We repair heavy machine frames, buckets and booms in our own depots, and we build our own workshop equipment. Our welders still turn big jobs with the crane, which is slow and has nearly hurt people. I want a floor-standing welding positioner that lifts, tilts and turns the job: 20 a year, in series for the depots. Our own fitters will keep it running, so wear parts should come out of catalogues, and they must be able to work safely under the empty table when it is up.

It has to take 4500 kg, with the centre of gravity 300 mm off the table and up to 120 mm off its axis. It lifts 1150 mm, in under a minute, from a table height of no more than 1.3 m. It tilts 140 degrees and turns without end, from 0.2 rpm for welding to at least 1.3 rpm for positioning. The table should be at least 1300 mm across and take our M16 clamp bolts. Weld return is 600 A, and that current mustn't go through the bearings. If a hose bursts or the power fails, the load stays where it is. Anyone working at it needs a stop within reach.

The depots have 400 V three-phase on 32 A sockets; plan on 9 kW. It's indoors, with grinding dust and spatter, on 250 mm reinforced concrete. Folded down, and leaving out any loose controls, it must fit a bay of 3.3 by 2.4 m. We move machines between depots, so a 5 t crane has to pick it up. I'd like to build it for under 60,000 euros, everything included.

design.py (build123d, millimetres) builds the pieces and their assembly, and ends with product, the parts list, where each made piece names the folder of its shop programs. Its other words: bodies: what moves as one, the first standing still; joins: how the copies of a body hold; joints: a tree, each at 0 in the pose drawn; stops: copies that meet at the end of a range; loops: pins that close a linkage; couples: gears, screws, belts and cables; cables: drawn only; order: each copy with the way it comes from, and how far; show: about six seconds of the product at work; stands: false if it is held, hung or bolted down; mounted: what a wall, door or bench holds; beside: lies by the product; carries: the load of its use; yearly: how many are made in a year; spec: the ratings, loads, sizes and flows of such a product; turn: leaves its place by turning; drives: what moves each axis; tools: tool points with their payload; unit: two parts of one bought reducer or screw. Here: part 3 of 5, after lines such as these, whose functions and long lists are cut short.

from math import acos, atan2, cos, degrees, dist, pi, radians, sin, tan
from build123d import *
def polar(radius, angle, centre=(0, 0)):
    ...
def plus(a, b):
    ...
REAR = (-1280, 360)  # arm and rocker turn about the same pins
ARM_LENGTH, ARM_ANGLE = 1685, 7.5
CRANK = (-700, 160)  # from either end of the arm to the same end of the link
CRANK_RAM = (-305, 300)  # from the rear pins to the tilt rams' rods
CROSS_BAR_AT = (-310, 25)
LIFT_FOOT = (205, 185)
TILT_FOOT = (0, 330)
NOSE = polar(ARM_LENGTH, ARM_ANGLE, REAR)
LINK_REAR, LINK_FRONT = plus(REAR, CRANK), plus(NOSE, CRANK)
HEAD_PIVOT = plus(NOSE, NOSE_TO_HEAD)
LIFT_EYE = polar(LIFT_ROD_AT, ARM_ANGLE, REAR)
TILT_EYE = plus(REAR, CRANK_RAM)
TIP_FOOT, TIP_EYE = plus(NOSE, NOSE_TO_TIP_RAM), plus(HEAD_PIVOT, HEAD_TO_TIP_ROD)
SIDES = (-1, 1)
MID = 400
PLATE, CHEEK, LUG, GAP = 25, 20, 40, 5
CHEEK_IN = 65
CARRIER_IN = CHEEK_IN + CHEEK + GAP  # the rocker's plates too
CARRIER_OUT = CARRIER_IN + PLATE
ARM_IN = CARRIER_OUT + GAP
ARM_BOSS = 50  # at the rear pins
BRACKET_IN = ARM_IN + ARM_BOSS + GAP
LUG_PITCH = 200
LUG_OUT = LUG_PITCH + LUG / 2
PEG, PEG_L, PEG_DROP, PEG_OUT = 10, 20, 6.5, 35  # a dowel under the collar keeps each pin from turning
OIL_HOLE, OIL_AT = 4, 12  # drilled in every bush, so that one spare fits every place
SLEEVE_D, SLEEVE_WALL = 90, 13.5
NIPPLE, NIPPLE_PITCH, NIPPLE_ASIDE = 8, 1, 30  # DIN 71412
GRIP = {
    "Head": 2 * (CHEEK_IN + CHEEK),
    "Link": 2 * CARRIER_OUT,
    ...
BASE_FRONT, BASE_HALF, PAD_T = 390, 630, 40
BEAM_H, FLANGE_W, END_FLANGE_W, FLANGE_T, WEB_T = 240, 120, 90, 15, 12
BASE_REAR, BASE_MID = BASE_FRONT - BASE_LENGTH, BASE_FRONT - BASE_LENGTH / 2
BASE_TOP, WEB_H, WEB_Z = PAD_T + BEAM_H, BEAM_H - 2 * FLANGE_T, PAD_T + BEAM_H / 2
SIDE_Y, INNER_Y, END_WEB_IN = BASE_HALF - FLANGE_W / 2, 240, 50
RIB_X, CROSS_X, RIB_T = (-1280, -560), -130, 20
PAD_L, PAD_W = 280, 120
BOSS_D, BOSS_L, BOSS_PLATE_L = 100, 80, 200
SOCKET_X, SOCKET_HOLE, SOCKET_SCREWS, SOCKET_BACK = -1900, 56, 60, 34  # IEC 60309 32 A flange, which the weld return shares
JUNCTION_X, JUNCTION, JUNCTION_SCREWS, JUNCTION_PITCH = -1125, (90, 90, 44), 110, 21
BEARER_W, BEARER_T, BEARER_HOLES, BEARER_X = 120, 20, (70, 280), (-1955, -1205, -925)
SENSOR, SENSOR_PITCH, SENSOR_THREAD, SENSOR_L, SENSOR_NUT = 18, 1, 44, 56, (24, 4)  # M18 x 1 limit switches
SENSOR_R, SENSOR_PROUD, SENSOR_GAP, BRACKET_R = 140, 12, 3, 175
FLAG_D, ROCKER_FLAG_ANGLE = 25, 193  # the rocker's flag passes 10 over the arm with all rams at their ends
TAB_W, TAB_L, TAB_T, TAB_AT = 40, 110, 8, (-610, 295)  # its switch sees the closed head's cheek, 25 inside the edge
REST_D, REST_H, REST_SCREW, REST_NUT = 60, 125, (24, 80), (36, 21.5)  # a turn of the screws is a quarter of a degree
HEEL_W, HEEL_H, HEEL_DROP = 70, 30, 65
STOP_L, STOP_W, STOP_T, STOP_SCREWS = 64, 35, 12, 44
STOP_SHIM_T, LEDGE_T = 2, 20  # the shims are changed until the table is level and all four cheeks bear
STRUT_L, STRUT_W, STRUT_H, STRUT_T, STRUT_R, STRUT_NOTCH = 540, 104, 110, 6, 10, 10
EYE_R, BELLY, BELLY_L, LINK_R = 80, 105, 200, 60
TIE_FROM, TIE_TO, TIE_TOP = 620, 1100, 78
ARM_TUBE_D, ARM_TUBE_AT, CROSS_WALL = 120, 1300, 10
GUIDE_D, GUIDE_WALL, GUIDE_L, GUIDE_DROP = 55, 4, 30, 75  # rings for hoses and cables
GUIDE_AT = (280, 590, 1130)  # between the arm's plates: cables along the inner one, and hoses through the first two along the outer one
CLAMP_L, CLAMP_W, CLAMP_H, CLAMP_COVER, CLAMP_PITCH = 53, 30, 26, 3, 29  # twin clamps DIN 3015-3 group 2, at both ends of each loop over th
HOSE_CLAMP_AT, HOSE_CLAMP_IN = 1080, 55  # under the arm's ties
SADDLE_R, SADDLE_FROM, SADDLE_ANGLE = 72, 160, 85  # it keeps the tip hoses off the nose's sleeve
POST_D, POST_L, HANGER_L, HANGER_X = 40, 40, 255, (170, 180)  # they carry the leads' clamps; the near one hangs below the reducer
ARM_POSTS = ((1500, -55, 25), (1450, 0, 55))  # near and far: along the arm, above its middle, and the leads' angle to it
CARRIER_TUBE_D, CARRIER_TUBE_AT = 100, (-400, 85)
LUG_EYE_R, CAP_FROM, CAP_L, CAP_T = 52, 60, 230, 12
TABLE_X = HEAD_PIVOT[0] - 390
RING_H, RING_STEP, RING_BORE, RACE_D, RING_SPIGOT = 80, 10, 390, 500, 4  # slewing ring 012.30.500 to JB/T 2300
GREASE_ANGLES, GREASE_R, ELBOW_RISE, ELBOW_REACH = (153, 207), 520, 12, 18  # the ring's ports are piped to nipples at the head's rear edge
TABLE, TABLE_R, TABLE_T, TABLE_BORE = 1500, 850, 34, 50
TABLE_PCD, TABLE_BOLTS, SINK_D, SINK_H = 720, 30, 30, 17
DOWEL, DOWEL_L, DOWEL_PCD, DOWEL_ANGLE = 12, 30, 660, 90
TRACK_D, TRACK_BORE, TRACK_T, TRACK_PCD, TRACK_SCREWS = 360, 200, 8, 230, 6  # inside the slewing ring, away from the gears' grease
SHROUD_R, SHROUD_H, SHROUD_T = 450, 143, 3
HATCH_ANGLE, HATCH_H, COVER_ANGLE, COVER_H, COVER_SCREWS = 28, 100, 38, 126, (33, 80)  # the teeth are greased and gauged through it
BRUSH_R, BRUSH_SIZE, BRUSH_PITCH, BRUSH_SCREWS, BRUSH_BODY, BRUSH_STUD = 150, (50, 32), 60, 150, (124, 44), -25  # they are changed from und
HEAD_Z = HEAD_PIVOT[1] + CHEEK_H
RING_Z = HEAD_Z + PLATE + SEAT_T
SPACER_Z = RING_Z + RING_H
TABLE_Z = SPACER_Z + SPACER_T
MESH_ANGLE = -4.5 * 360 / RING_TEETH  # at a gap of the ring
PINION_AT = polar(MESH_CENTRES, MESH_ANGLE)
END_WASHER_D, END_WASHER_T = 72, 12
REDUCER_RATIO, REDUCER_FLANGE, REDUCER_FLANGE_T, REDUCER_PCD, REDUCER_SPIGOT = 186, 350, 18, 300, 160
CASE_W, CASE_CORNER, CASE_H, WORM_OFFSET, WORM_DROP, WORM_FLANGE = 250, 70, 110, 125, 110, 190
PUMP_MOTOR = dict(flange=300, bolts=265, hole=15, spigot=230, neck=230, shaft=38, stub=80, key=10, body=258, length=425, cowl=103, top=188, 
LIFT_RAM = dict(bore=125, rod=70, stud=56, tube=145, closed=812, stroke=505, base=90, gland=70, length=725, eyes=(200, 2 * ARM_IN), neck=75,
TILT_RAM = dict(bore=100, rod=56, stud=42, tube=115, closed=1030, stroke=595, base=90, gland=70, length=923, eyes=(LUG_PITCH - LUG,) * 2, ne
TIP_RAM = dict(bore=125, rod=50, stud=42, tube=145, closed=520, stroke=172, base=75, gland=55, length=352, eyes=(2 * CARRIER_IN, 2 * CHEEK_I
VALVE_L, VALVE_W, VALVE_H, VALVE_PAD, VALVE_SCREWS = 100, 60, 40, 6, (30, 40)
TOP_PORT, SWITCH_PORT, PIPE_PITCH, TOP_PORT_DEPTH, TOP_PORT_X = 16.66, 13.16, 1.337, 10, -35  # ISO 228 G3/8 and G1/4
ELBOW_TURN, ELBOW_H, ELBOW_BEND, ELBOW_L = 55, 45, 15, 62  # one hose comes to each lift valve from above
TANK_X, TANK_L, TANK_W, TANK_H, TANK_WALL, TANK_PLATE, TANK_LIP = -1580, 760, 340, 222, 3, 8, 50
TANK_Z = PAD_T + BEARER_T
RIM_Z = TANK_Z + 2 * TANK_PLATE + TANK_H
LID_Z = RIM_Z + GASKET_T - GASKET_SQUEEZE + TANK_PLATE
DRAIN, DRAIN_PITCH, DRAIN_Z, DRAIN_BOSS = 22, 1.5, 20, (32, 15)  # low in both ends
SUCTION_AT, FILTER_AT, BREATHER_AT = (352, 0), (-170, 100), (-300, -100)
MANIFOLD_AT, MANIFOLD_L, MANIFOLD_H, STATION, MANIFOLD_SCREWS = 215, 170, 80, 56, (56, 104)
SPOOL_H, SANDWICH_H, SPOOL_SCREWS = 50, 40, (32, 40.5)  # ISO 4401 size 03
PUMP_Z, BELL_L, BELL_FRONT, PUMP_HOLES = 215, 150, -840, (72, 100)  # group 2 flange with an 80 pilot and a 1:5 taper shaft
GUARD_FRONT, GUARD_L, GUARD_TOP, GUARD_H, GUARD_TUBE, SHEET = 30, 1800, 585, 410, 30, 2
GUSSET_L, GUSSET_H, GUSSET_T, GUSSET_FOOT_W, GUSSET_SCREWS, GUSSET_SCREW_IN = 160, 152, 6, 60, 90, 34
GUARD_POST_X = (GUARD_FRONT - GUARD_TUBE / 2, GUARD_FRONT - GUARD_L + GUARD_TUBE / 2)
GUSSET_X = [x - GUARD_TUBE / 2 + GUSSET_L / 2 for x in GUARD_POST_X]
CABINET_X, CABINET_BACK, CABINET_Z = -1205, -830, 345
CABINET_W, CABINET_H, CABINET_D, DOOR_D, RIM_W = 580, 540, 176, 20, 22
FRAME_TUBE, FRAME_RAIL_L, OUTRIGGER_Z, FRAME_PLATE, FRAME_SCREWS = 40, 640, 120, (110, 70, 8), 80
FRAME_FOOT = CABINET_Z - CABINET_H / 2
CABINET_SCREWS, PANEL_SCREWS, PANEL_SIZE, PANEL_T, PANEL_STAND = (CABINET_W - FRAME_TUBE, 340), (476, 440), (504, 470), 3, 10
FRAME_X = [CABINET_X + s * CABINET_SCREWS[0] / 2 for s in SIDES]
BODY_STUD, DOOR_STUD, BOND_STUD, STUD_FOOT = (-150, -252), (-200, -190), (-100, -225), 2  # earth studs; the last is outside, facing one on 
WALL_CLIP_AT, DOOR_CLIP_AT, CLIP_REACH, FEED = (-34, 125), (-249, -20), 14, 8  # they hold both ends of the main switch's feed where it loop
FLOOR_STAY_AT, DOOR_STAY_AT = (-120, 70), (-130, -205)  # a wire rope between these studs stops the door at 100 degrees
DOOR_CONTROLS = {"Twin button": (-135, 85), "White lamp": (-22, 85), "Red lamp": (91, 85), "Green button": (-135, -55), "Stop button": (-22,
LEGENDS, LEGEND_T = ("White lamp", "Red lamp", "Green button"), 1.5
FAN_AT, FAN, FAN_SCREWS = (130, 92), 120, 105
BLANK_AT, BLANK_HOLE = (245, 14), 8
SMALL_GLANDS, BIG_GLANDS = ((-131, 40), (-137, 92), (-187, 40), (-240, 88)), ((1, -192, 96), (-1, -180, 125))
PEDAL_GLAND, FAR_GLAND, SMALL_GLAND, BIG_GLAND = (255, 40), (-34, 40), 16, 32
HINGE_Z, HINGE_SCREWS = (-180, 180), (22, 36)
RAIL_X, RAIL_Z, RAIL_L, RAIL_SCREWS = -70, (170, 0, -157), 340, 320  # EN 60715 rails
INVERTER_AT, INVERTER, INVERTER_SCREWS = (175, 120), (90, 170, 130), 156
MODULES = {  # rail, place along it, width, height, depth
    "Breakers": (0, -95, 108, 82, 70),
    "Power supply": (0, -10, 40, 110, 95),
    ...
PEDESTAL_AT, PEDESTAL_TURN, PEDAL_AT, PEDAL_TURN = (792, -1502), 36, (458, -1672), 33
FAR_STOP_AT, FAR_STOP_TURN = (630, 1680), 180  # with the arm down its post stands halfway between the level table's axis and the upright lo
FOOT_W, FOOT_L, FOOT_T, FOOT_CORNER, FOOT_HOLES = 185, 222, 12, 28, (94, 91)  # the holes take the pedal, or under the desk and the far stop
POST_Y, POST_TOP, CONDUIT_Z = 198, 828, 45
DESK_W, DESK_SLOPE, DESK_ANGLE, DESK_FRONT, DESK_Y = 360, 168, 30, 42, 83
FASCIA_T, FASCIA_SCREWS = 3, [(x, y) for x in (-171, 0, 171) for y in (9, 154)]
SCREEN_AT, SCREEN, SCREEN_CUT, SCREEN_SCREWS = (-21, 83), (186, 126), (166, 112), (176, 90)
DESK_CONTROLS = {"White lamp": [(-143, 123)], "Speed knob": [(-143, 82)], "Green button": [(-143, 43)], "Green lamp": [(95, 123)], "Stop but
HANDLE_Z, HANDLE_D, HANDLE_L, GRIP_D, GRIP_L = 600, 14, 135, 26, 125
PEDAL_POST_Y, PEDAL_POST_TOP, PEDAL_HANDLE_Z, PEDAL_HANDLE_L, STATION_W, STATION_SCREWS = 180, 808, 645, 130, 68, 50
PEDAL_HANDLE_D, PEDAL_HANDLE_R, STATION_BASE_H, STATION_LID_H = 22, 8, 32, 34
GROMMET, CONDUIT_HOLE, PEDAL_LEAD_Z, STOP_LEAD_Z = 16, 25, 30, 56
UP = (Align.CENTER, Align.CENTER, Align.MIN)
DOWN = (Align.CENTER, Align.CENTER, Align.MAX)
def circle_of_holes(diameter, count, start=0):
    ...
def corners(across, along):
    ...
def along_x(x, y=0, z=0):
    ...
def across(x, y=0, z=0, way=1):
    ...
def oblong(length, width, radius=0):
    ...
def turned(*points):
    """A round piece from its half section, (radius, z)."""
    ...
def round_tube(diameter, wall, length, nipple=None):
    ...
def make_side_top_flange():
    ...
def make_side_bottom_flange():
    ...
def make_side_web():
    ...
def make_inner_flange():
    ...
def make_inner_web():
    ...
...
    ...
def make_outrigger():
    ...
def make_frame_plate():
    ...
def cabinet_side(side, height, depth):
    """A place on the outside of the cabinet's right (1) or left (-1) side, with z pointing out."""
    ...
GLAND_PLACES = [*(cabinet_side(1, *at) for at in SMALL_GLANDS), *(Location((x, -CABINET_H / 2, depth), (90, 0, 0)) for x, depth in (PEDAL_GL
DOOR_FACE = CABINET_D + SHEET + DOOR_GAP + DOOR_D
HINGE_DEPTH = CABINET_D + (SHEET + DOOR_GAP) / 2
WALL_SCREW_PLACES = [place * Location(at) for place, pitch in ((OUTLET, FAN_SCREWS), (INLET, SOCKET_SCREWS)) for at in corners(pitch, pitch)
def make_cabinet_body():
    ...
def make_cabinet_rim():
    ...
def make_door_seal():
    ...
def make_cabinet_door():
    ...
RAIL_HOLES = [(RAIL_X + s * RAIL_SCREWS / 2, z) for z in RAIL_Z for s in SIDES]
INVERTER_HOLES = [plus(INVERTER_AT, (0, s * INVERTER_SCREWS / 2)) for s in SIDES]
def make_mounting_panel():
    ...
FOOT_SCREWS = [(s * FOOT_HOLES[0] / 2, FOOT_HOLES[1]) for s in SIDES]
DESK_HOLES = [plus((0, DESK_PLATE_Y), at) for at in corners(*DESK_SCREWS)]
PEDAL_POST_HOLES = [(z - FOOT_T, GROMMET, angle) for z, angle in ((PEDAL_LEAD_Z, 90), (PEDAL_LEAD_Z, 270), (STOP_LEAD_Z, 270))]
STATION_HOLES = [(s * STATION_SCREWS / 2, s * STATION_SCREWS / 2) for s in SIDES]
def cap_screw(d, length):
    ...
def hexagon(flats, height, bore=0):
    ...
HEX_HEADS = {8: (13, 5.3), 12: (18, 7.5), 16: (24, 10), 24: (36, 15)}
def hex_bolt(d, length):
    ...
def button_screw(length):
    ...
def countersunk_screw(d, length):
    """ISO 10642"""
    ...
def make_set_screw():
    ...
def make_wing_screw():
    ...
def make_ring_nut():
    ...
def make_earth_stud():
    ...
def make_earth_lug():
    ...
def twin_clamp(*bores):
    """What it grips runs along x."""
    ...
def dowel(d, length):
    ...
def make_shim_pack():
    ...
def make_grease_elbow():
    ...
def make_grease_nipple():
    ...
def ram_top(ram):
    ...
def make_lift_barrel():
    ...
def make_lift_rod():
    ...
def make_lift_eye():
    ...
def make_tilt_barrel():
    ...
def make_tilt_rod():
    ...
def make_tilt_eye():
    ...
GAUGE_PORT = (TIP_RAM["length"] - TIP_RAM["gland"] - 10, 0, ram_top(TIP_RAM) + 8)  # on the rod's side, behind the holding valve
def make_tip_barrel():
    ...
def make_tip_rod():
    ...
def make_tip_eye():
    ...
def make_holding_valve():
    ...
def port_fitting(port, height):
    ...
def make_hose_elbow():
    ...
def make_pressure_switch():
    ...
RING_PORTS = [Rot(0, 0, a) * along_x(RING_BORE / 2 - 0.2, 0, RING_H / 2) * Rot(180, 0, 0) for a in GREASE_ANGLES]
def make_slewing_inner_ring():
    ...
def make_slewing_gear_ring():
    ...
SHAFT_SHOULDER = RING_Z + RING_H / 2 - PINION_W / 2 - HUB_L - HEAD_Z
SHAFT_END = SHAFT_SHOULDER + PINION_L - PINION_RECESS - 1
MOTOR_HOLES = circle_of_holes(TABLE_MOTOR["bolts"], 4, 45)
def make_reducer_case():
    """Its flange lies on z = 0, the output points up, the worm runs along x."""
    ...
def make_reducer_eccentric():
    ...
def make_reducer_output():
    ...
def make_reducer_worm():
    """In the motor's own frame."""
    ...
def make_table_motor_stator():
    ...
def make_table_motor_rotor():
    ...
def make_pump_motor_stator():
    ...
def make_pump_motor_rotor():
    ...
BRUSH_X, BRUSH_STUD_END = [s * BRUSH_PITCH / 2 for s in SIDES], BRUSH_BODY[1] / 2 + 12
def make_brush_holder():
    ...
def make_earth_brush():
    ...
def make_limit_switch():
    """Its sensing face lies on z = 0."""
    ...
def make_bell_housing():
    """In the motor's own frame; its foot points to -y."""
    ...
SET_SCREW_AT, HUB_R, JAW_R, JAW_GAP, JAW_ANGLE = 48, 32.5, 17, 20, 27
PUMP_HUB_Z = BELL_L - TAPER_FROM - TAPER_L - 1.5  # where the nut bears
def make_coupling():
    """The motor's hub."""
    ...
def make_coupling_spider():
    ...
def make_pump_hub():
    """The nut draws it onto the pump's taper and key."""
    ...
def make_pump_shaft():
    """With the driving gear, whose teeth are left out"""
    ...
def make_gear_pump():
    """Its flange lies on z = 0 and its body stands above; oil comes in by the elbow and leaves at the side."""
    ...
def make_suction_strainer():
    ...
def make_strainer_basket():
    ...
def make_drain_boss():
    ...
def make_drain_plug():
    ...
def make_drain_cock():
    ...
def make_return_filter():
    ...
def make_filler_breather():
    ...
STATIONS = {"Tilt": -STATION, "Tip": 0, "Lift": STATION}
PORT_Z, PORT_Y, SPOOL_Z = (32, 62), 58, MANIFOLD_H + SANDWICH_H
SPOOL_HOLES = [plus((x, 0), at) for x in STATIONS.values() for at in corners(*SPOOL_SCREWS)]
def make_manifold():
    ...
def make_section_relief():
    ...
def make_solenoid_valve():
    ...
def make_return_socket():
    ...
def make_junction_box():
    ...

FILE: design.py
def make_contact_block():
    """Ring nut and contacts; z = 0 is the panel's back."""
    with BuildPart() as block:
        Cylinder(14, 14, align=DOWN)
        with Locations((0, 0, -14)):
            Box(28, 26, 24, align=DOWN)
        Cylinder(11, 13, align=DOWN, mode=Mode.SUBTRACT)
    return block.part


def make_isolator():
    with BuildPart() as block:
        Cylinder(15, 14, align=DOWN)
        with Locations((0, 0, -14)):
            Box(54, 60, 52, align=DOWN)
        Cylinder(11, 13, align=DOWN, mode=Mode.SUBTRACT)
    return block.part


def make_touch_panel():
    with BuildPart() as panel:
        with BuildSketch():
            RectangleRounded(*SCREEN, 4)
        extrude(amount=7)
        Box(SCREEN_CUT[0] - 2, SCREEN_CUT[1] - 2, 30, align=DOWN)
        with Locations((-4, 2, 6)):
            Box(146, 76, 1, align=UP, mode=Mode.SUBTRACT)
        with Locations(*corners(*SCREEN_SCREWS)):
            Cylinder(1.5, 6, align=UP, mode=Mode.SUBTRACT)
        with Locations((79, 20, 7)), GridLocations(1, 12, 1, 3):
            Cylinder(2, 0.6, align=UP)  # signal lights
    return panel.part


def make_touch_glass():
    with BuildPart() as glass:
        with Locations((-4, 2, 6)):
            Box(146, 76, 0.8, align=UP)
    return glass.part


def gland(d, bore):
    with BuildPart() as body:
        add(turned((bore / 2, -10), (d / 2, -10), (d / 2, 0), (0.6 * d, 0), (0.6 * d, 0.9 * d), (0.45 * d, 1.2 * d), (bore / 2, 1.2 * d)))
        add(hexagon(1.25 * d, 5, bore))
    return body.part


def make_small_gland():
    return gland(SMALL_GLAND, 10)


def make_big_gland():
    return gland(BIG_GLAND, 26)


def wall_bush(hole, bore, barb, *outside, wall=SHEET):
    """It snaps into a hole; z = 0 is the wall's outside."""
    r = hole / 2
    return turned((bore / 2, -wall - 2.5), (r - 0.5, -wall - 2.5), (r + barb, -wall), (r, -wall), (r, 0), *outside)


def make_guide_liner():
    r = GUIDE_D / 2 - GUIDE_WALL
    return wall_bush(2 * r, 2 * r - 4, 0.8, (r + 3, 0), (r + 3, 2), (r - 2, 2), wall=GUIDE_L)


def make_grommet():
    return wall_bush(GROMMET, 10, 0.8, (10.5, 0), (10.5, 1.5), (9, 3), (5, 3))


def make_blanking_plug():
    return wall_bush(BLANK_HOLE, 0, 0.5, (7, 0), (7, 3), (5, 5), (0, 5))


def make_conduit_fitting():
    return wall_bush(CONDUIT_HOLE, 18, 0.6, (15.5, 0), (15.5, 22), (12.5, 22), (12.5, 4), (9, 4))


def make_fan():
    """z = 0 is the wall's inside."""
    with BuildPart() as fan:
        with BuildSketch():
            RectangleRounded(FAN, FAN, 6)
            Circle(FAN / 2 - 3, mode=Mode.SUBTRACT)
            Circle(26)
            with PolarLocations(FAN / 4 + 8, 5):
                Rectangle(FAN / 2 - 18, 12)
            with Locations(*corners(FAN_SCREWS, FAN_SCREWS)):
                Circle(2, mode=Mode.SUBTRACT)
        extrude(amount=-25)
    return fan.part


def make_fan_grille():
    with BuildPart() as grille:
        with BuildSketch():
            RectangleRounded(FAN + 6, FAN + 6, 5)
            for r in range(58, 17, -6):
                Circle(r, mode=Mode.SUBTRACT)
                Circle(r - 4.5)
            with PolarLocations(0, 3, 90, 180):
                Rectangle(FAN, 2.5)
            with Locations(*corners(FAN_SCREWS, FAN_SCREWS)):
                Circle(2.25, mode=Mode.SUBTRACT)
        extrude(amount=6)
    return grille.part


def make_door_hinge():
    with BuildPart() as hinge:
        Box(HINGE_SCREWS[1] + 16, HINGE_SCREWS[0] + 14, 3, align=UP)
        with Locations(along_x(0, 0, 5)):
            Cylinder(4, HINGE_SCREWS[1] + 16)
        with Locations(*corners(*HINGE_SCREWS[::-1])):
            Hole(2.25)
    return hinge.part


def make_din_rail():
    with BuildPart() as rail:
        with BuildSketch(Plane.YZ):
            Polygon((-13.5, 0), (13.5, 0), (13.5, 6.5), (17.5, 6.5), (17.5, 7.5), (12.5, 7.5), (12.5, 1), (-12.5, 1), (-12.5, 7.5), (-17.5, 7.5), (-17.5, 6.5), (-13.5, 6.5), align=None)
        extrude(amount=RAIL_L / 2, both=True)
        with GridLocations(RAIL_SCREWS, 1, 2, 1):
            Hole(2.25)
    return rail.part


def rail_module(name):
    _, _, width, height, depth = MODULES[name]
    with BuildPart() as module:
        with Locations((0, 0, 3)):
            Box(width, height, 0.65 * depth, align=UP)
            Box(width, 0.55 * height, depth, align=UP)
            Box(width, 33.8, 4.5, align=UP, mode=Mode.SUBTRACT)
        with Locations((0, 0, 6.5)):
            Box(width, 35.1, 1, align=UP, mode=Mode.SUBTRACT)  # the clip that hooks behind the rail
    return module.part


def make_inverter():
    with BuildPart() as inverter:
        Box(*INVERTER[:2], 3, align=UP)
        Box(INVERTER[0], INVERTER[1] - 30, INVERTER[2], align=UP)
        with Locations((0, 25, INVERTER[2])):
            Box(60, 50, 3, align=UP)  # keypad
        with GridLocations(12, 1, 6, 1), Locations((0, 0, 6)):
            Box(7, INVERTER[1], 34, align=UP, mode=Mode.SUBTRACT)  # heat sink
        with GridLocations(1, INVERTER_SCREWS, 1, 2):
            Hole(2.25)
    return inverter.part


def make_handle_grip():
    with BuildPart() as grip:
        Cylinder(GRIP_D / 2, GRIP_L, align=UP)
        fillet(grip.edges().sort_by(Axis.Z)[-1], 9)
        Cylinder(HANDLE_D / 2 - 0.2, GRIP_L - 10, align=UP, mode=Mode.SUBTRACT)
    return grip.part


def make_pedal_base():
    with BuildPart() as base:
        with BuildSketch():
            with Locations((0, 72)):
                RectangleRounded(162, 140, 6)
        extrude(amount=12)
        with Locations((0, 120, 0)):
            Box(162, 44, 60, align=UP)
        with Locations((0, 55, 0)):
            Box(8, 100, 30, align=UP)
        with Locations(*FOOT_SCREWS):
            Cylinder(4, 11, align=UP, mode=Mode.SUBTRACT)
        with Locations(*((s * 72, 11, 12) for s in SIDES)):
            add(button_screw(4))  # they hold its sole
    return base.part


def make_pedal():
    with BuildPart() as pedal:
        with BuildSketch(Plane.YZ):
            Polygon((8, 24), (98, 30), (98, 42), (8, 34), align=None)
        extrude(amount=33, both=True)
        with BuildSketch(Plane(origin=(0, 53, 38), x_dir=(1, 0, 0), z_dir=(0, -8, 90))):
            with GridLocations(11, 9, 5, 9):
                Rectangle(6, 4)
        extrude(amount=1.2, both=True)  # tread
    return pedal.part


def make_pedal_hood():
    with BuildPart() as hood:
        with Locations((0, 55, 16)):
            Box(214, 90, 108, align=UP)
        with Locations((0, 100, 60)):
            Box(166, 88, 64, align=UP)
        fillet(hood.edges().filter_by(Axis.Y).filter_by(lambda e: e.center().Z > 120), 22)
        with BuildSketch(Plane.XZ.offset(-10)):
            with Locations((0, 46)):
                RectangleRounded(202, 144, 16)
        extrude(amount=-86, mode=Mode.SUBTRACT)
        with Locations((0, 96, 0)):
            Box(163, 10, 60, align=UP, mode=Mode.SUBTRACT)
        with BuildSketch(Plane.YZ):
            Polygon((30, 16), (101, 16), (101, 48), align=None)  # the skirts rise to the rear
        extrude(amount=107, both=True, mode=Mode.SUBTRACT)
        with Locations(*((s * 58, 112, 124) for s in SIDES)):
            Cylinder(4, 6, align=DOWN, mode=Mode.SUBTRACT)  # wells of its screws
    return hood.part


def make_station_base():
    with BuildPart() as base:
        extrude(oblong(STATION_W, STATION_W, 5), STATION_BASE_H)
        with Locations(*STATION_HOLES):
            Cylinder(2, 10, align=UP, mode=Mode.SUBTRACT)
        Cylinder(11.5, 28, align=UP, mode=Mode.SUBTRACT)
        with Locations(across(0, -STATION_W / 2, 16)):
            Cylinder(10, 2, mode=Mode.SUBTRACT)  # knock-out
    return base.part


def make_station_lid():
    with BuildPart() as lid:
        extrude(oblong(STATION_W, STATION_W, 5), STATION_LID_H)
        fillet(lid.edges().group_by(Axis.Z)[-1], 2)
        Hole(11)
        with Locations((0, 0, STATION_LID_H)), Locations(*corners(STATION_W - 14, STATION_W - 14)):
            Cylinder(3, 8, align=DOWN, mode=Mode.SUBTRACT)  # wells of its screws
    return lid.part


# Places


def upright(at, y, thickness, angle=0):
    """For a plate that stands lengthwise, or a tube that lies across, with its middle at y."""
    return Pos(at[0], y + thickness / 2, at[1]) * Rot(90, 0, 0) * Rot(0, 0, angle)


def crosswise(x, y, z, thickness):
    return Location(Plane((x - thickness / 2, y, z), x_dir=(0, 1, 0), z_dir=(1, 0, 0)))


def level(x, y, z, thickness=0, side=1):
    """For a plate that lies on z; on the near side it is turned over."""
    return Pos(x, y, z) if side > 0 else Pos(x, y, z + thickness) * Rot(180, 0, 0)


def paired(inside, thickness, ways=(1, -1)):
    """The middles of plates: near outer, near inner, far outer, far inner."""
    return [s * (MID + w * (inside + thickness / 2)) for s in SIDES for w in ways]


def ram_places(foot, eye, ram, y):
    """Where barrel and rod lie."""
    barrel = Pos(foot[0], y, foot[1]) * Rot(0, degrees(atan2(eye[1] - foot[1], foot[0] - eye[0])), 0) * Rot(0, 0, 180)
    return barrel, barrel * Pos(dist(foot, eye) - ram["closed"], 0, 0)


def spot(place, *point):
    return [round(v, 2) for v in (place * Pos(*point)).position]


def way_of(place, *way):
    return [round(v, 4) for v in (place * Pos(*way)).position - place.position]


RAMS = {"Lift": (LIFT_FOOT, LIFT_EYE, LIFT_RAM, MID), "Tilt": (TILT_FOOT, TILT_EYE, TILT_RAM, LUG_PITCH / 2), "Tip": (TIP_FOOT, TIP_EYE, TIP_RAM, MID)}
BARRELS = {name: [ram_places(foot, eye, ram, s * y)[0] for s in SIDES] for name, (foot, eye, ram, y) in RAMS.items()}
RODS = {name: [ram_places(foot, eye, ram, s * y)[1] for s in SIDES] for name, (foot, eye, ram, y) in RAMS.items()}
VALVES = [place * Pos(RAMS[name][2]["valve"], 0, ram_top(RAMS[name][2])) * Rot(0, 0, 180 * (name == "Tip")) for name in RAMS for place in BARRELS[name]]
TOP_PORTS = [place * Pos(TOP_PORT_X, 0, VALVE_H) for place in VALVES]
HOSE_ELBOWS = [port * Rot(0, 0, -s * ELBOW_TURN) for port, s in zip(TOP_PORTS, SIDES)]
PRESSURE_SWITCHES = [place * Pos(GAUGE_PORT) for place in BARRELS["Tip"]]

PINS = {  # for each length: the places, and how far out the head bears
    "Head": [(TIP_EYE, MID + GRIP["Head"] / 2)],
    "Link": [(LINK_FRONT, MID + GRIP["Link"] / 2)],
    "Carrier": [(at, MID + GRIP["Carrier"] / 2) for at in (HEAD_PIVOT, TIP_FOOT)],
    "Arm": [(at, MID + GRIP["Arm"] / 2) for at in (NOSE, LIFT_EYE)],
    "Rear": [(REAR, MID + GRIP["Rear"] / 2)],
    "Rocker": [(LINK_REAR, MID + CARRIER_OUT)],
    "Foot": [(LIFT_FOOT, MID + GRIP["Foot"] / 2)],
    "Lug": [(at, LUG_OUT) for at in (TILT_FOOT, TILT_EYE)],
}
NOTCH_ANGLES = {"Arm": ARM_ANGLE, "Rocker": ROCKER_ANGLE}
PIN_PLACES = {
    name: [across(at[0], s * y, at[1], s) * Rot(0, 0, -s * NOTCH_ANGLES.get(name, 0)) for at, y in rows for s in SIDES[: 1 if name == "Lug" else 2]] for name, rows in PINS.items()
}
BUSHED = [(REAR, ARM_IN + ARM_BOSS), (REAR, CARRIER_OUT), (NOSE, CARRIER_OUT), (HEAD_PIVOT, CHEEK_IN + CHEEK), (LINK_REAR, CHEEK_IN + CHEEK), (LINK_FRONT, CHEEK_IN + CHEEK)]
BUSHES = [across(at[0], s * (MID + w * out), at[1], s * w) for at, out in BUSHED for s in SIDES for w in (1, -1)]
GREASED = [(REAR, 200, 0), (NOSE, 270, 0), (HEAD_PIVOT, 200, 0), (LINK_REAR, 200, NIPPLE_ASIDE), (LINK_FRONT, 250, 0)]  # the nipples: pivot, angle, offset

FLIP = Rot(180, 0, 0)
ARM = Pos(REAR[0], 0, REAR[1]) * Rot(0, -ARM_ANGLE, 0)
CABLE_Y, HOSE_Y, ARM_INSIDE = MID - ARM_IN + GUIDE_D / 2, MID + ARM_IN - GUIDE_D / 2, MID - ARM_IN - PLATE
GUIDES = [ARM * along_x(x - GUIDE_L / 2, s * y, -GUIDE_DROP) for y, lane in ((CABLE_Y, GUIDE_AT), (HOSE_Y, GUIDE_AT[:2])) for s in SIDES for x in lane]
LEAD_Y = ARM_INSIDE - POST_L - CLAMP_H / 2
ARM_POST_PLACES = [ARM * across(x, s * ARM_INSIDE, z, -s) * Rot(0, 0, s * angle) for s, (x, z, angle) in zip(SIDES, ARM_POSTS)]
HEAD_POST_PLACES = [Pos(x, s * LEAD_Y, HEAD_Z) * Rot(0, 180, 0) for s, x in zip(SIDES, HANGER_X)]
HOSE_CLAMPS = [ARM * Pos(HOSE_CLAMP_AT, s * (MID - HOSE_CLAMP_IN), TIE_TOP - CHEEK) * FLIP for s in SIDES]
MOTOR_CLAMPS = [ARM_POST_PLACES[0] * Pos(0, 0, POST_L), HEAD_POST_PLACES[0] * Pos(0, 0, HANGER_L)]
WELD_CLAMPS = [place * Pos(0, 0, POST_L) for place in (ARM_POST_PLACES[1], HEAD_POST_PLACES[1])]
CLAMPS = [*HOSE_CLAMPS, MOTOR_CLAMPS[0], WELD_CLAMPS[0], MOTOR_CLAMPS[1], WELD_CLAMPS[1]]
SADDLES = [Pos(NOSE[0], s * MID - CARRIER_IN, NOSE[1]) * Rot(0, -SADDLE_FROM - 90, 0) * Pos(0, 0, -SADDLE_R - SHROUD_T) for s in SIDES]
STOPS = [Pos(TIP_EYE[0], y, HEAD_PIVOT[1] + EYE_R) for y in paired(CARRIER_IN - STOP_W, STOP_W)]

RESTS = [Pos(LINK_REAR[0], s * INNER_Y, BASE_TOP) for s in SIDES]
STRUT = across(CABINET_X, SIDE_Y + WEB_T / 2, OUTRIGGER_Z)
ARM_BOSSES = [place * Pos(0, 0, -ARM_BOSS) * Rot(0, 0, 180) for place in BUSHES[:4]]
ARM_FLAG, ROCKER_FLAG, TAB = polar(SENSOR_R, ARM_ANGLE, REAR), polar(SENSOR_R, ROCKER_FLAG_ANGLE, REAR), plus(NOSE, TAB_AT)
TUBE_AT = plus(NOSE, CARRIER_TUBE_AT)
CAP_ANGLE = degrees(atan2(CRANK_RAM[1] - CRANK[1], CRANK_RAM[0] - CRANK[0]))
HEAD = Pos(TABLE_X, 0, 0)
REDUCER = HEAD * Pos(*PINION_AT, HEAD_Z)
PINION = REDUCER * Rot(0, 0, MESH_ANGLE + 180)
TURN_MOTOR = REDUCER * Location(Plane((-WORM_FLANGE, WORM_OFFSET, -WORM_DROP), x_dir=(0, 0, 1), z_dir=(1, 0, 0)))
BRUSH = HEAD * Pos(0, BRUSH_R, HEAD_Z)
SHROUD = HEAD * Pos(0, SHROUD_R + SHROUD_T, HEAD_Z + PLATE) * Rot(90, 0, 0)
COVER = HEAD * Rot(0, 0, COVER_ANGLE / 2 - HATCH_AT) * Pos(0, COVER_R + SHROUD_T, HEAD_Z + PLATE + (SHROUD_H - COVER_H) / 2) * Rot(90, 0, 0)
COVER_SCREW_PLACES = [COVER * on_band(COVER_R, *at) for at in COVER_HOLES]
ELBOWS = [*(HEAD * Pos(*at, HEAD_Z) * Rot(0, 0, a + 180) * FLIP for at, a in zip(GREASE_HOLES, GREASE_ANGLES)), *(HEAD * Pos(0, 0, RING_Z) * port for port in RING_PORTS)]
PUMP_SET = Location(Plane((BELL_FRONT, 0, PUMP_Z), x_dir=(0, -1, 0), z_dir=(-1, 0, 0)))
TANK, LID = Pos(TANK_X, 0, TANK_Z), Pos(TANK_X, 0, LID_Z)
MANIFOLD = LID * Pos(MANIFOLD_AT, 0, 0)
DRAINS = [TANK * Rot(0, 0, a) * along_x(TANK_L / 2, 0, TANK_PLATE + DRAIN_Z) for a in (0, 180)]
SENSORS = [*(across(REAR[0] + x, BRACKET_IN - SENSOR_PROUD - MID, REAR[1] + z) for x, z in SENSOR_HOLES), across(TAB[0], CHEEK_IN + CHEEK + SENSOR_GAP - MID, TAB[1])]
SENSOR_SEATS = [(SENSOR_PROUD, PLATE)] * 4 + [(CARRIER_OUT - CHEEK_IN - CHEEK - SENSOR_GAP, TAB_T)]  # from a switch's face to its plate, and that plate's thickness
SENSOR_NUTS = [place * Pos(0, 0, z) for place, (front, thickness) in zip(SENSORS, SENSOR_SEATS) for z in (front - SENSOR_NUT[1], front + thickness)]
SOCKET = across(SOCKET_X, SIDE_Y + WEB_T / 2, WEB_Z)
JUNCTION_BOX = Location(Plane((JUNCTION_X, WEB_T / 2 - INNER_Y, WEB_Z), x_dir=(-1, 0, 0), z_dir=(0, 1, 0)))
CABINET = Pos(CABINET_X, CABINET_BACK, CABINET_Z) * Rot(90, 0, 0)
DOOR = CABINET * Pos(0, 0, DOOR_FACE)
PANEL = CABINET * Pos(0, 0, SHEET + PANEL_STAND + PANEL_T)
FAN_PLACE = CABINET * cabinet_side(1, *FAN_AT)
SMALL_GLAND_PLACES, BIG_GLAND_PLACES = [CABINET * at for at in GLAND_PLACES], [CABINET * cabinet_side(*at) for at in BIG_GLANDS]
HINGES = [CABINET * cabinet_side(-1, z, HINGE_DEPTH) for z in HINGE_Z]
PEDESTAL, PEDAL = Pos(*PEDESTAL_AT, 0) * Rot(0, 0, PEDESTAL_TURN), Pos(*PEDAL_AT, 0) * Rot(0, 0, PEDAL_TURN)
DESK = PEDESTAL * Pos(0, DESK_Y, POST_TOP + DESK_FRONT) * Rot(DESK_ANGLE, 0, 0)
FASCIA = DESK * Pos(0, 0, FASCIA_T)
FAR_STOP = Pos(*FAR_STOP_AT, 0) * Rot(0, 0, FAR_STOP_TURN)
STOP_STATIONS = [place * Pos(0, PEDAL_POST_Y, PEDAL_POST_TOP + SHEET) for place in (PEDAL, FAR_STOP)]
GROMMETS = [
    PEDESTAL * Pos(0, POST_Y, POST_TOP + SHEET), STOP_STATIONS[0], *(PEDAL * Pos(0, PEDAL_POST_Y, FOOT_T + z) * Rot(0, 0, angle) * along_x(GUARD_TUBE / 2) for z, _, angle in PEDAL_POST_HOLES),
    STOP_STATIONS[1], FAR_STOP * Pos(0, PEDAL_POST_Y, PEDAL_LEAD_Z) * Rot(0, 0, 90) * along_x(GUARD_TUBE / 2),
]
HINGE_SCREW_PLACES = [place * Pos(*at) for place in HINGES for at in corners(*HINGE_SCREWS[::-1])]
CLINCHED = {
    "Mounting panel": [PANEL * Pos(*at, -PANEL_T) * FLIP for at in RAIL_HOLES + INVERTER_HOLES],
    "Cabinet body": [place * Pos(0, 0, -SHEET) * FLIP for place in HINGE_SCREW_PLACES[1::2] + [CABINET * at for at in WALL_SCREW_PLACES]],
    "Cabinet door": [place * Pos(0, 0, -SHEET) * FLIP for place in HINGE_SCREW_PLACES[::2]],
    "Desk hood": [DESK * Pos(*at, -SHEET) * FLIP for at in FASCIA_SCREWS],
    "Desk tray": [PEDESTAL * Pos(*at, POST_TOP + SHEET) for at in DESK_HOLES],
    "Gear shroud": [place * Pos(0, 0, -2 * SHROUD_T) * FLIP for place in COVER_SCREW_PLACES],
}
EARTHED = [
    ("Side web", across(CABINET_X + BOND_STUD[0], -SIDE_Y - WEB_T / 2, CABINET_Z + BOND_STUD[1], -1)),
    ("Cabinet body", CABINET * Pos(*BODY_STUD, SHEET)),
    ("Cabinet door", DOOR * Pos(*DOOR_STUD, -SHEET) * FLIP * Rot(0, 0, 180)),
    ("Cabinet body", CABINET * Pos(*BOND_STUD) * FLIP),
]
STUDS = [place for _, place in EARTHED]
ANCHORED = [  # two for the feed's clips, two for the stay
    ("Cabinet body", CABINET * cabinet_side(-1, *WALL_CLIP_AT) * Pos(0, 0, -SHEET) * FLIP),
    ("Cabinet door", DOOR * Pos(*DOOR_CLIP_AT, -SHEET) * FLIP),
    ("Cabinet body", CABINET * across(FLOOR_STAY_AT[0], SHEET - CABINET_H / 2, FLOOR_STAY_AT[1]) * Rot(0, 0, -130)),
    ("Cabinet door", DOOR * Pos(*DOOR_STAY_AT, -SHEET) * FLIP * Rot(0, 0, 180)),
]
ANCHORS = [place * Pos(0, 0, STUD_FOOT) for _, place in ANCHORED]
HOSE, CONDUIT, WELD_LEAD, MOTOR_LEAD, SIGNAL_LEAD = 12, 24, 18, 10, 7


def controls(name):
    """The places of a kind of control: on the door first, then on the desk."""
    return [*([DOOR * Pos(*DOOR_CONTROLS[name], LEGEND_T * (name in LEGENDS))] if name in DOOR_CONTROLS else []), *(FASCIA * Pos(*at) for at in DESK_CONTROLS.get(name, []))]


DOOR_BLOCKS = [name for name in DOOR_CONTROLS if name not in ("Main switch", "Door lock")]
DESK_BLOCKS = [at for places in DESK_CONTROLS.values() for at in places]
PADS = [
    *(Pos(x, s * (BASE_HALF - PAD_W / 2 - 55), 0) for x in (BASE_FRONT - PAD_L / 2 - 55, BASE_REAR + PAD_L / 2 + 55) for s in SIDES),
    *(Pos(-990, s * (BASE_HALF - PAD_W / 2 - 5), 0) for s in SIDES),
    *(Pos(x, 0, 0) * Rot(0, 0, 90) for x in (BASE_FRONT - PAD_W / 2 - 10, BASE_REAR + PAD_W / 2 + 10)),
    *(Pos(REAR[0], s * INNER_Y, 0) for s in SIDES),
]


def each(piece, places):
    return [place * piece for place in places]


if __name__ == "__main__":
    levels = (PAD_T, BASE_TOP - FLANGE_T)
    ends = (BASE_FRONT - END_FLANGE_W / 2, BASE_REAR + END_FLANGE_W / 2)
    frame_y = CABINET_BACK + FRAME_TUBE / 2
    guard_y = BASE_HALF + GUARD_TUBE / 2
    assembly = Compound(children=[
        *each(make_side_bottom_flange(), [level(BASE_MID, s * SIDE_Y, PAD_T, FLANGE_T, s) for s in SIDES]),  # Side bottom flange
        *each(make_side_top_flange(), [level(BASE_MID, s * SIDE_Y, levels[1], FLANGE_T, s) for s in SIDES]),  # Side top flange
        *each(make_side_web(), [upright((BASE_MID, WEB_Z), s * SIDE_Y, WEB_T) for s in SIDES]),  # Side web
        *each(make_inner_flange(), [Pos(BASE_MID, s * INNER_Y, z) for z in levels for s in SIDES]),  # Inner flange
        *each(make_inner_web(), [upright((BASE_MID, WEB_Z), s * INNER_Y, WEB_T) for s in SIDES]),  # Inner web
        *each(make_end_flange(), [Pos(x, 0, z) for z in levels for x in ends]),  # End flange
        *each(make_end_web(), [crosswise(x, 0, WEB_Z, WEB_T) for x in (BASE_FRONT - END_WEB_IN, BASE_REAR + END_WEB_IN)]),  # End web
        *each(make_bay_rib(), [crosswise(x, s * (SIDE_Y + INNER_Y) / 2, WEB_Z, RIB_T) for s in SIDES for x in RIB_X]),  # Bay rib
        crosswise(CROSS_X, 0, WEB_Z, RIB_T) * make_cross_plate(),  # Cross plate-1
        *each(make_bearer(), [Pos(x, 0, PAD_T) for x in BEARER_X]),  # Bearer
        *each(make_pad(), PADS),  # Pad
        *each(make_outer_bracket(), [upright(REAR, y, PLATE) for y in paired(BRACKET_IN, PLATE, [1])]),  # Outer bracket
        *each(make_inner_bracket(), [upright(REAR, y, PLATE) for y in paired(BRACKET_IN, PLATE, [-1])]),  # Inner bracket
        *each(make_ram_lug(), [upright(TILT_FOOT, s * LUG_PITCH, LUG) for s in SIDES]),  # Ram lug
        upright(TILT_FOOT, 0, LUG) * make_centre_lug(),  # Centre lug-1
        *each(make_boss_plate(), [upright((LIFT_FOOT[0], WEB_Z), s * y, RIB_T) for s in SIDES for y in (SIDE_Y - (FLANGE_W - RIB_T) / 2, INNER_Y + (FLANGE_W - RIB_T) / 2)]),  # Boss plate
        *each(make_ram_boss(), [upright(LIFT_FOOT, y, BOSS_L) for y in paired(GRIP["Foot"] / 2 - BOSS_L, BOSS_L)]),  # Ram boss
        *each(make_rest_post(), RESTS),  # Rest post
        *each(hex_bolt(*REST_SCREW), [Pos(LINK_REAR[0], s * INNER_Y, LINK_REAR[1] - HEEL_DROP - HEX_HEADS[REST_SCREW[0]][1]) for s in SIDES]),  # Rest screw
        *each(hexagon(*REST_NUT, REST_SCREW[0]), [place * Pos(0, 0, REST_H) for place in RESTS]),  # Rest nut
        STRUT * make_service_strut(),  # Service strut-1
        *each(make_wing_screw(), [STRUT * Pos(*at, STRUT_T) for at in STRUT_HOLES]),  # Wing screw

        *each(make_arm_plate(), [upright(REAR, y, PLATE, ARM_ANGLE) for y in paired(ARM_IN, PLATE)]),  # Arm plate
        *each(make_arm_boss(), ARM_BOSSES),  # Arm boss
        across(ARM_FLAG[0], ARM_IN + PLATE - MID, ARM_FLAG[1]) * make_arm_flag(),  # Arm flag-1
        *each(make_arm_tie(), [ARM * Pos(TIE_X, s * MID, TIE_TOP) * FLIP for s in SIDES]),  # Arm tie
        upright(polar(ARM_TUBE_AT, ARM_ANGLE, REAR), 0, ARM_TUBE_L) * make_arm_tube(),  # Arm tube-1
        *each(make_hose_guide(), GUIDES),  # Hose guide
        *each(make_guide_liner(), [place * Pos(0, 0, GUIDE_L) for place in GUIDES]),  # Guide liner
        *each(make_clamp_post(), [*ARM_POST_PLACES, HEAD_POST_PLACES[1]]),  # Clamp post
        *each(twin_clamp(HOSE, HOSE), HOSE_CLAMPS),  # Hose clamp
        *each(twin_clamp(SIGNAL_LEAD, MOTOR_LEAD), MOTOR_CLAMPS),  # Motor lead clamp
        *each(twin_clamp(WELD_LEAD, WELD_LEAD), WELD_CLAMPS),  # Weld lead clamp
        *each(cap_screw(8, 40), [place * Pos(0, 0, CLAMP_H + CLAMP_COVER) for place in CLAMPS]),  # Clamp screw

        *each(make_rocker_outer_plate(), [upright(REAR, y, PLATE, ROCKER_ANGLE) for y in paired(CARRIER_IN, PLATE, [1])]),  # Rocker outer plate
        *each(make_rocker_inner_plate(), [upright(REAR, y, PLATE, ROCKER_ANGLE) for y in paired(CARRIER_IN, PLATE, [-1])]),  # Rocker inner plate
        *each(make_rocker_lug(), [upright(REAR, k * LUG_PITCH, LUG) for k in (-1, 0, 1)]),  # Rocker lug
        Pos(LINK_REAR[0], 0, LINK_REAR[1]) * Rot(0, -CAP_ANGLE, 0) * Pos(CAP_FROM + CAP_L / 2, 0, LUG_EYE_R) * make_rocker_cap(),  # Rocker cap-1
        upright(plus(REAR, CROSS_BAR_AT), 0, CROSS_BAR_L) * make_rocker_bar(),  # Rocker bar-1
        *each(make_rocker_spacer(), [across(LINK_REAR[0], s * LUG_OUT, LINK_REAR[1], s) for s in SIDES]),  # Rocker spacer
        *each(make_rocker_heel(), [upright(LINK_REAR, s * INNER_Y, PLATE) for s in SIDES]),  # Rocker heel
        across(ROCKER_FLAG[0], CARRIER_IN - MID, ROCKER_FLAG[1]) * make_rocker_flag(),  # Rocker flag-1
        *each(make_pivot_sleeve(), [upright(at, s * MID, GRIP["Link"], angle) for at, angle, _ in GREASED[:2] for s in SIDES]),  # Pivot sleeve

        *each(make_link_bar(), [upright(LINK_REAR, s * MID, LUG, ARM_ANGLE) for s in SIDES]),  # Link bar
        *each(make_link_fork(), [upright(LINK_REAR, y, PLATE, ARM_ANGLE) for y in paired(LUG / 2, PLATE)]),  # Link fork
        *each(make_rear_link_sleeve(), [upright(LINK_REAR, s * MID, GRIP["Head"], GREASED[3][1]) for s in SIDES]),  # Rear link sleeve
        *each(make_front_link_sleeve(), [upright(LINK_FRONT, s * MID, GRIP["Head"], GREASED[4][1]) for s in SIDES]),  # Front link sleeve

        *each(make_carrier_plate(), [upright(NOSE, y, PLATE) for y in paired(CARRIER_IN, PLATE)]),  # Carrier plate
        *each(make_carrier_doubler(), [upright(NOSE, y, CHEEK) for y in paired(CARRIER_OUT, CHEEK)]),  # Carrier doubler
        upright(TUBE_AT, 0, CARRIER_TUBE_L) * make_carrier_tube(),  # Carrier tube-1
        upright(TAB, CARRIER_OUT + TAB_T / 2 - MID, TAB_T) * make_switch_tab(),  # Switch tab-1
        *each(make_hose_saddle(), SADDLES),  # Hose saddle
        *each(make_stop_ledge(), [place * Pos(0, 0, -LEDGE_T) for place in STOPS]),  # Stop ledge
        *each(make_stop_shim(), STOPS),  # Stop shim
        *each(make_stop_pad(), [place * Pos(0, 0, STOP_SHIM_T) for place in STOPS]),  # Stop pad
        *each(countersunk_screw(6, 25), [place * Pos(*at, STOP_SHIM_T + STOP_T - 0.08) for place in STOPS for at in STOP_HOLES]),  # Pad screw

        HEAD * Pos(0, 0, HEAD_Z) * make_head_plate(),  # Head plate-1
        *each(make_outer_cheek(), [upright(HEAD_PIVOT, y, CHEEK) for y in paired(CHEEK_IN, CHEEK, [1])]),  # Outer cheek
        *each(make_inner_cheek(), [upright(HEAD_PIVOT, y, CHEEK) for y in paired(CHEEK_IN, CHEEK, [-1])]),  # Inner cheek
        *each(make_cheek_doubler(), [upright(HEAD_PIVOT, y, PLATE) for y in paired(CHEEK_IN - PLATE, PLATE)]),  # Cheek doubler
        *each(make_head_sleeve(), [upright(HEAD_PIVOT, s * MID, GRIP["Head"], GREASED[2][1]) for s in SIDES]),  # Head sleeve
        HEAD * Pos(0, 0, HEAD_Z + PLATE) * make_ring_seat(),  # Ring seat-1
        HEAD_POST_PLACES[0] * make_lead_hanger(),  # Lead hanger-1
        SHROUD * make_gear_shroud(),  # Gear shroud-1
        COVER * make_gear_cover(),  # Gear cover-1

        *each(make_head_pin(), PIN_PLACES["Head"]),  # Head pin
        *each(make_link_pin(), PIN_PLACES["Link"]),  # Link pin
        *each(make_carrier_pin(), PIN_PLACES["Carrier"]),  # Carrier pin
        *each(make_arm_pin(), PIN_PLACES["Arm"]),  # Arm pin
        *each(make_rear_pin(), PIN_PLACES["Rear"]),  # Rear pin
        *each(make_rocker_pin(), PIN_PLACES["Rocker"]),  # Rocker pin
        *each(make_foot_pin(), PIN_PLACES["Foot"]),  # Foot pin
        *each(make_lug_pin(), PIN_PLACES["Lug"]),  # Lug pin
        *each(make_ring_nut(), [place * Pos(0, 0, -GRIP[name]) * FLIP for name, places in PIN_PLACES.items() for place in places]),  # Ring nut
        *each(dowel(PEG, PEG_L), [place * along_x(PEG_OUT - PEG_L, 0, -PEG_DROP) for places in PIN_PLACES.values() for place in places]),  # Pin peg
        *each(make_bush(), BUSHES),  # Bush
        *each(make_shim_pack(), BUSHES),  # Shim pack
        *each(make_grease_nipple(), [
            *(Pos(at[0], s * MID - aside, at[1]) * Rot(0, 90 - angle, 0) * Pos(0, 0, SLEEVE_D / 2) for at, angle, aside in GREASED for s in SIDES),
            *(place * along_x(SLEEVE_D / 2, 0, ARM_BOSS - OIL_AT) for place in ARM_BOSSES),
            *(HEAD * Pos(*at, HEAD_Z + PLATE) for at in GREASE_HOLES),
        ]),  # Grease nipple
        *each(make_grease_elbow(), ELBOWS),  # Grease elbow

        *each(make_lift_barrel(), BARRELS["Lift"]),  # Lift barrel
        *each(make_lift_rod(), RODS["Lift"]),  # Lift rod
        *each(make_lift_eye(), RODS["Lift"]),  # Lift eye
        *each(make_tilt_barrel(), BARRELS["Tilt"]),  # Tilt barrel
        *each(make_tilt_rod(), RODS["Tilt"]),  # Tilt rod
        *each(make_tilt_eye(), RODS["Tilt"]),  # Tilt eye
        *each(make_tip_barrel(), BARRELS["Tip"]),  # Tip barrel
        *each(make_tip_rod(), RODS["Tip"]),  # Tip rod
        *each(make_tip_eye(), RODS["Tip"]),  # Tip eye
        *each(make_holding_valve(), VALVES),  # Holding valve
        *each(cap_screw(6, 50), [place * Pos(*at, VALVE_H) for place in VALVES for at in corners(*VALVE_SCREWS)]),  # Valve screw
        *each(make_hose_elbow(), HOSE_ELBOWS),  # Hose elbow
        *each(port_fitting(TOP_PORT, 7), TOP_PORTS[2:]),  # Port plug
        *each(make_pressure_switch(), PRESSURE_SWITCHES),  # Pressure switch

        HEAD * Pos(0, 0, RING_Z) * make_slewing_inner_ring(),  # Slewing inner ring-1
        HEAD * Pos(0, 0, RING_Z) * make_slewing_gear_ring(),  # Slewing gear ring-1
        *each(cap_screw(16, 90), [HEAD * Pos(*at, SPACER_Z - RING_STEP) for at in SEAT_HOLES]),  # Seat screw
        HEAD * Pos(0, 0, SPACER_Z) * make_table_spacer(),  # Table spacer-1
        *each(cap_screw(16, 55), [HEAD * Pos(*at, TABLE_Z - SINK_H) for at in OUTER_HOLES]),  # Spacer screw
        HEAD * Pos(0, 0, TABLE_Z - TRACK_T) * make_earth_track(),  # Earth track-1
        *each(countersunk_screw(6, 20), [HEAD * Pos(*at, TABLE_Z - TRACK_T + 0.08) * FLIP for at in TRACK_HOLES]),  # Track screw
        *each(dowel(DOWEL, DOWEL_L), [HEAD * Pos(*at, TABLE_Z - DOWEL_L / 2) for at in DOWEL_HOLES]),  # Dowel
        HEAD * Pos(0, 0, TABLE_Z) * make_table(),  # Table-1
        *each(cap_screw(16, 40), [HEAD * Pos(*at, TABLE_Z + TABLE_T - SINK_H) for at in TABLE_HOLES]),  # Table screw
        REDUCER * make_reducer_case(),  # Reducer case-1
        PINION * make_reducer_output(),  # Reducer output-1
        TURN_MOTOR * make_reducer_worm(),  # Reducer worm-1
        REDUCER * make_reducer_eccentric(),  # Reducer eccentric-1
        *each(hex_bolt(16, 40), [REDUCER * Pos(*at, -REDUCER_FLANGE_T) * FLIP for at in REDUCER_HOLES]),  # Reducer bolt
        TURN_MOTOR * make_table_motor_stator(),  # Table motor stator-1
        TURN_MOTOR * make_table_motor_rotor(),  # Table motor rotor-1
        *each(hex_bolt(8, 25), [TURN_MOTOR * Pos(*at, 12) for at in MOTOR_HOLES]),  # Motor bolt
        PINION * Pos(0, 0, SHAFT_SHOULDER) * make_pinion(),  # Pinion-1
        PINION * Pos(0, 0, SHAFT_END + 1) * make_end_washer(),  # End washer-1
        PINION * Pos(0, 0, SHAFT_END + 1 + END_WASHER_T - 0.11) * countersunk_screw(12, 35),  # Pinion screw-1
        BRUSH * make_brush_holder(),  # Brush holder-1
        *each(make_earth_brush(), [BRUSH * Pos(x, 0) for x in BRUSH_X]),  # Earth brush
        *each(cap_screw(8, 20), [*(HEAD * Pos(*at, HEAD_Z - 10) * FLIP for at in BRUSH_HOLES), *(LID * Pos(*at, 12) for at in MANIFOLD_HOLES)]),  # Foot screw
        *each(make_limit_switch(), SENSORS),  # Limit switch
        *each(hexagon(*SENSOR_NUT, SENSOR), SENSOR_NUTS),  # Switch nut
        *each(make_earth_stud(), STUDS),  # Earth stud
        *each(make_earth_lug(), [place * Pos(0, 0, STUD_FOOT) for place in STUDS]),  # Earth lug
        *each(hexagon(10, 5.2, 6), [place * Pos(0, 0, STUD_FOOT + 1) for place in STUDS]),  # Earth nut
        SOCKET * make_return_socket(),  # Return socket-1
        JUNCTION_BOX * make_junction_box(),  # Junction box-1
        *each(cap_screw(6, 16), [
            *(SOCKET * Pos(*at, 6) for at in corners(SOCKET_SCREWS, SOCKET_SCREWS)),
            *(JUNCTION_BOX * Pos(0, s * JUNCTION_SCREWS / 2, 6) for s in SIDES),
        ]),  # Socket screw

        TANK * make_tank_floor(),  # Tank floor-1
        *each(make_tank_wall(), [TANK * Rot(0, 0, a) * Pos(0, TANK_W / 2, TANK_PLATE + TANK_H / 2) * Rot(90, 0, 0) for a in (0, 180)]),  # Tank wall
        Pos(TANK_X, 0, RIM_Z - TANK_PLATE) * make_tank_rim(),  # Tank rim-1
        Pos(TANK_X, 0, RIM_Z) * make_tank_gasket(),  # Tank gasket-1
        LID * Pos(0, 0, -TANK_PLATE) * make_tank_lid(),  # Tank lid-1
        *each(cap_screw(6, 20), [LID * Pos(*at) for at in LID_SCREWS]),  # Lid screw
        *each(make_drain_boss(), DRAINS),  # Drain boss
        DRAINS[0] * Pos(0, 0, DRAIN_BOSS[1]) * Rot(0, 0, 90) * make_drain_cock(),  # Drain cock-1
        DRAINS[1] * Pos(0, 0, DRAIN_BOSS[1]) * make_drain_plug(),  # Drain plug-1
        *each(cap_screw(12, 25), [TANK * Pos(*at, TANK_PLATE) for at in TANK_SCREWS]),  # Tank screw
        LID * Pos(*SUCTION_AT) * make_suction_strainer(),  # Suction strainer-1
        LID * Pos(*SUCTION_AT) * make_strainer_basket(),  # Strainer basket-1

        LID * Pos(*FILTER_AT) * make_return_filter(),  # Return filter-1
        LID * Pos(*BREATHER_AT) * make_filler_breather(),  # Filler breather-1
        MANIFOLD * make_manifold(),  # Manifold-1
        *each(make_section_relief(), [MANIFOLD * Pos(x, 0, MANIFOLD_H) for x in STATIONS.values()]),  # Section relief
        *each(make_solenoid_valve(), [MANIFOLD * Pos(x, 0, SPOOL_Z) for x in STATIONS.values()]),  # Solenoid valve
        *each(cap_screw(5, 100), [MANIFOLD * Pos(*at, SPOOL_Z + SPOOL_H) for at in SPOOL_HOLES]),  # Spool screw
        PUMP_SET * make_pump_motor_stator(),  # Pump motor stator-1
        PUMP_SET * make_pump_motor_rotor(),  # Pump motor rotor-1
        PUMP_SET * make_bell_housing(),  # Bell housing-1
        PUMP_SET * make_coupling(),  # Coupling-1
        PUMP_SET * across(0, PUMP_MOTOR["shaft"] / 2 + 13, SET_SCREW_AT) * make_set_screw(),  # Set screw-1
        PUMP_SET * make_coupling_spider(),  # Coupling spider-1
        PUMP_SET * make_pump_hub(),  # Pump hub-1
        PUMP_SET * Pos(0, 0, PUMP_HUB_Z) * FLIP * hexagon(19, 10, 12),  # Pump nut-1
        PUMP_SET * Pos(0, 0, BELL_L) * make_gear_pump(),  # Gear pump-1
        PUMP_SET * Pos(0, 0, BELL_L) * make_pump_shaft(),  # Pump shaft-1
        *each(hex_bolt(12, 35), [PUMP_SET * Pos(*at, -14) * FLIP for at in circle_of_holes(PUMP_MOTOR["bolts"], 4, 45)]),  # Bell bolt
        *each(cap_screw(8, 30), [PUMP_SET * Pos(*at, BELL_L + 16) for at in corners(*PUMP_HOLES)]),  # Pump screw
        *each(cap_screw(12, 35), [Pos(BEARER_X[2] + x, y, TANK_Z + 16) for x, y in corners(*BEARER_HOLES)]),  # Bell screw

        *each(make_guard_sheet(), [upright((GUARD_FRONT, GUARD_TOP), s * (BASE_HALF + GUARD_TUBE + SHEET / 2), SHEET) for s in SIDES]),  # Guard sheet
        *each(make_guard_rail(), [along_x(GUARD_FRONT - GUARD_L, s * guard_y, z) for s in SIDES for z in (GUARD_TOP - GUARD_H + GUARD_TUBE / 2, GUARD_TOP - GUARD_TUBE / 2)]),  # Guard rail
        *each(make_guard_post(), [Pos(x, s * guard_y, GUARD_TOP - GUARD_H + GUARD_TUBE) * Rot(0, 0, turn) for s in SIDES for x, turn in zip(GUARD_POST_X, (180, 0))]),  # Guard post
        *each(make_guard_gusset(), [upright((x, BASE_TOP + GUSSET_T), s * (BASE_HALF - GUSSET_T / 2), GUSSET_T) for s in SIDES for x in GUSSET_X]),  # Guard gusset
        *each(make_guard_foot(), [level(x, s * (BASE_HALF - GUSSET_FOOT_W / 2), BASE_TOP, GUSSET_T, s) for s in SIDES for x in GUSSET_X]),  # Guard foot
        *each(cap_screw(10, 20), [
            *(Pos(x + k * GUSSET_SCREWS / 2, s * (BASE_HALF - GUSSET_SCREW_IN), BASE_TOP + GUSSET_T) for s in SIDES for x in GUSSET_X for k in SIDES),
            *(across(x + k * FRAME_SCREWS / 2, CABINET_BACK + FRAME_TUBE + OUTRIGGER_L, OUTRIGGER_Z, -1) for x in FRAME_X for k in SIDES),
        ]),  # Frame screw

        along_x(CABINET_X + CABINET_W / 2 - FRAME_RAIL_L, frame_y, FRAME_TOP - FRAME_TUBE / 2) * make_frame_rail(),  # Frame rail-1
        *each(make_frame_post(), [Pos(x, frame_y, FRAME_FOOT) for x in FRAME_X]),  # Frame post
        *each(make_outrigger(), [across(x, CABINET_BACK + FRAME_TUBE + OUTRIGGER_L, OUTRIGGER_Z, -1) for x in FRAME_X]),  # Outrigger
        *each(make_frame_plate(), [across(x, -SIDE_Y - WEB_T / 2, OUTRIGGER_Z, -1) for x in FRAME_X]),  # Frame plate
        CABINET * make_cabinet_body(),  # Cabinet body-1
        CABINET * Pos(0, 0, CABINET_D) * make_cabinet_rim(),  # Cabinet rim-1
        CABINET * Pos(0, 0, CABINET_D + SHEET) * make_door_seal(),  # Door seal-1
        DOOR * Rot(0, 180, 0) * make_cabinet_door(),  # Cabinet door-1
        PANEL * Pos(0, 0, -PANEL_T) * make_mounting_panel(),  # Mounting panel-1
        *each(round_tube(16, 3.8, PANEL_STAND), [CABINET * Pos(*at, SHEET) for at in corners(*PANEL_SCREWS)]),  # Panel spacer
        *each(cap_screw(8, 25), [PANEL * Pos(*at) for at in corners(*PANEL_SCREWS)]),  # Panel bolt
        *each(cap_screw(8, 16), [CABINET * Pos(*at, -SHEET) * FLIP for at in corners(*CABINET_SCREWS)]),  # Cabinet screw
        *each(hexagon(13, 6.8, 8), [*(CABINET * Pos(*at, SHEET) for at in corners(*CABINET_SCREWS)), *(CABINET * Pos(*at) * FLIP for at in corners(*PANEL_SCREWS))]),  # Cabinet nut
        *each(make_din_rail(), [PANEL * Pos(RAIL_X, z) for z in RAIL_Z]),  # Din rail
        PANEL * Pos(RAIL_X + MODULES["Breakers"][1], RAIL_Z[0]) * rail_module("Breakers"),  # Breakers-1
        PANEL * Pos(RAIL_X + MODULES["Power supply"][1], RAIL_Z[0]) * rail_module("Power supply"),  # Power supply-1
        PANEL * Pos(RAIL_X + MODULES["Controller"][1], RAIL_Z[0]) * rail_module("Controller"),  # Controller-1
        PANEL * Pos(RAIL_X + MODULES["Contactor"][1], RAIL_Z[1]) * rail_module("Contactor"),  # Contactor-1
        PANEL * Pos(RAIL_X + MODULES["Safety relay"][1], RAIL_Z[1]) * rail_module("Safety relay"),  # Safety relay-1
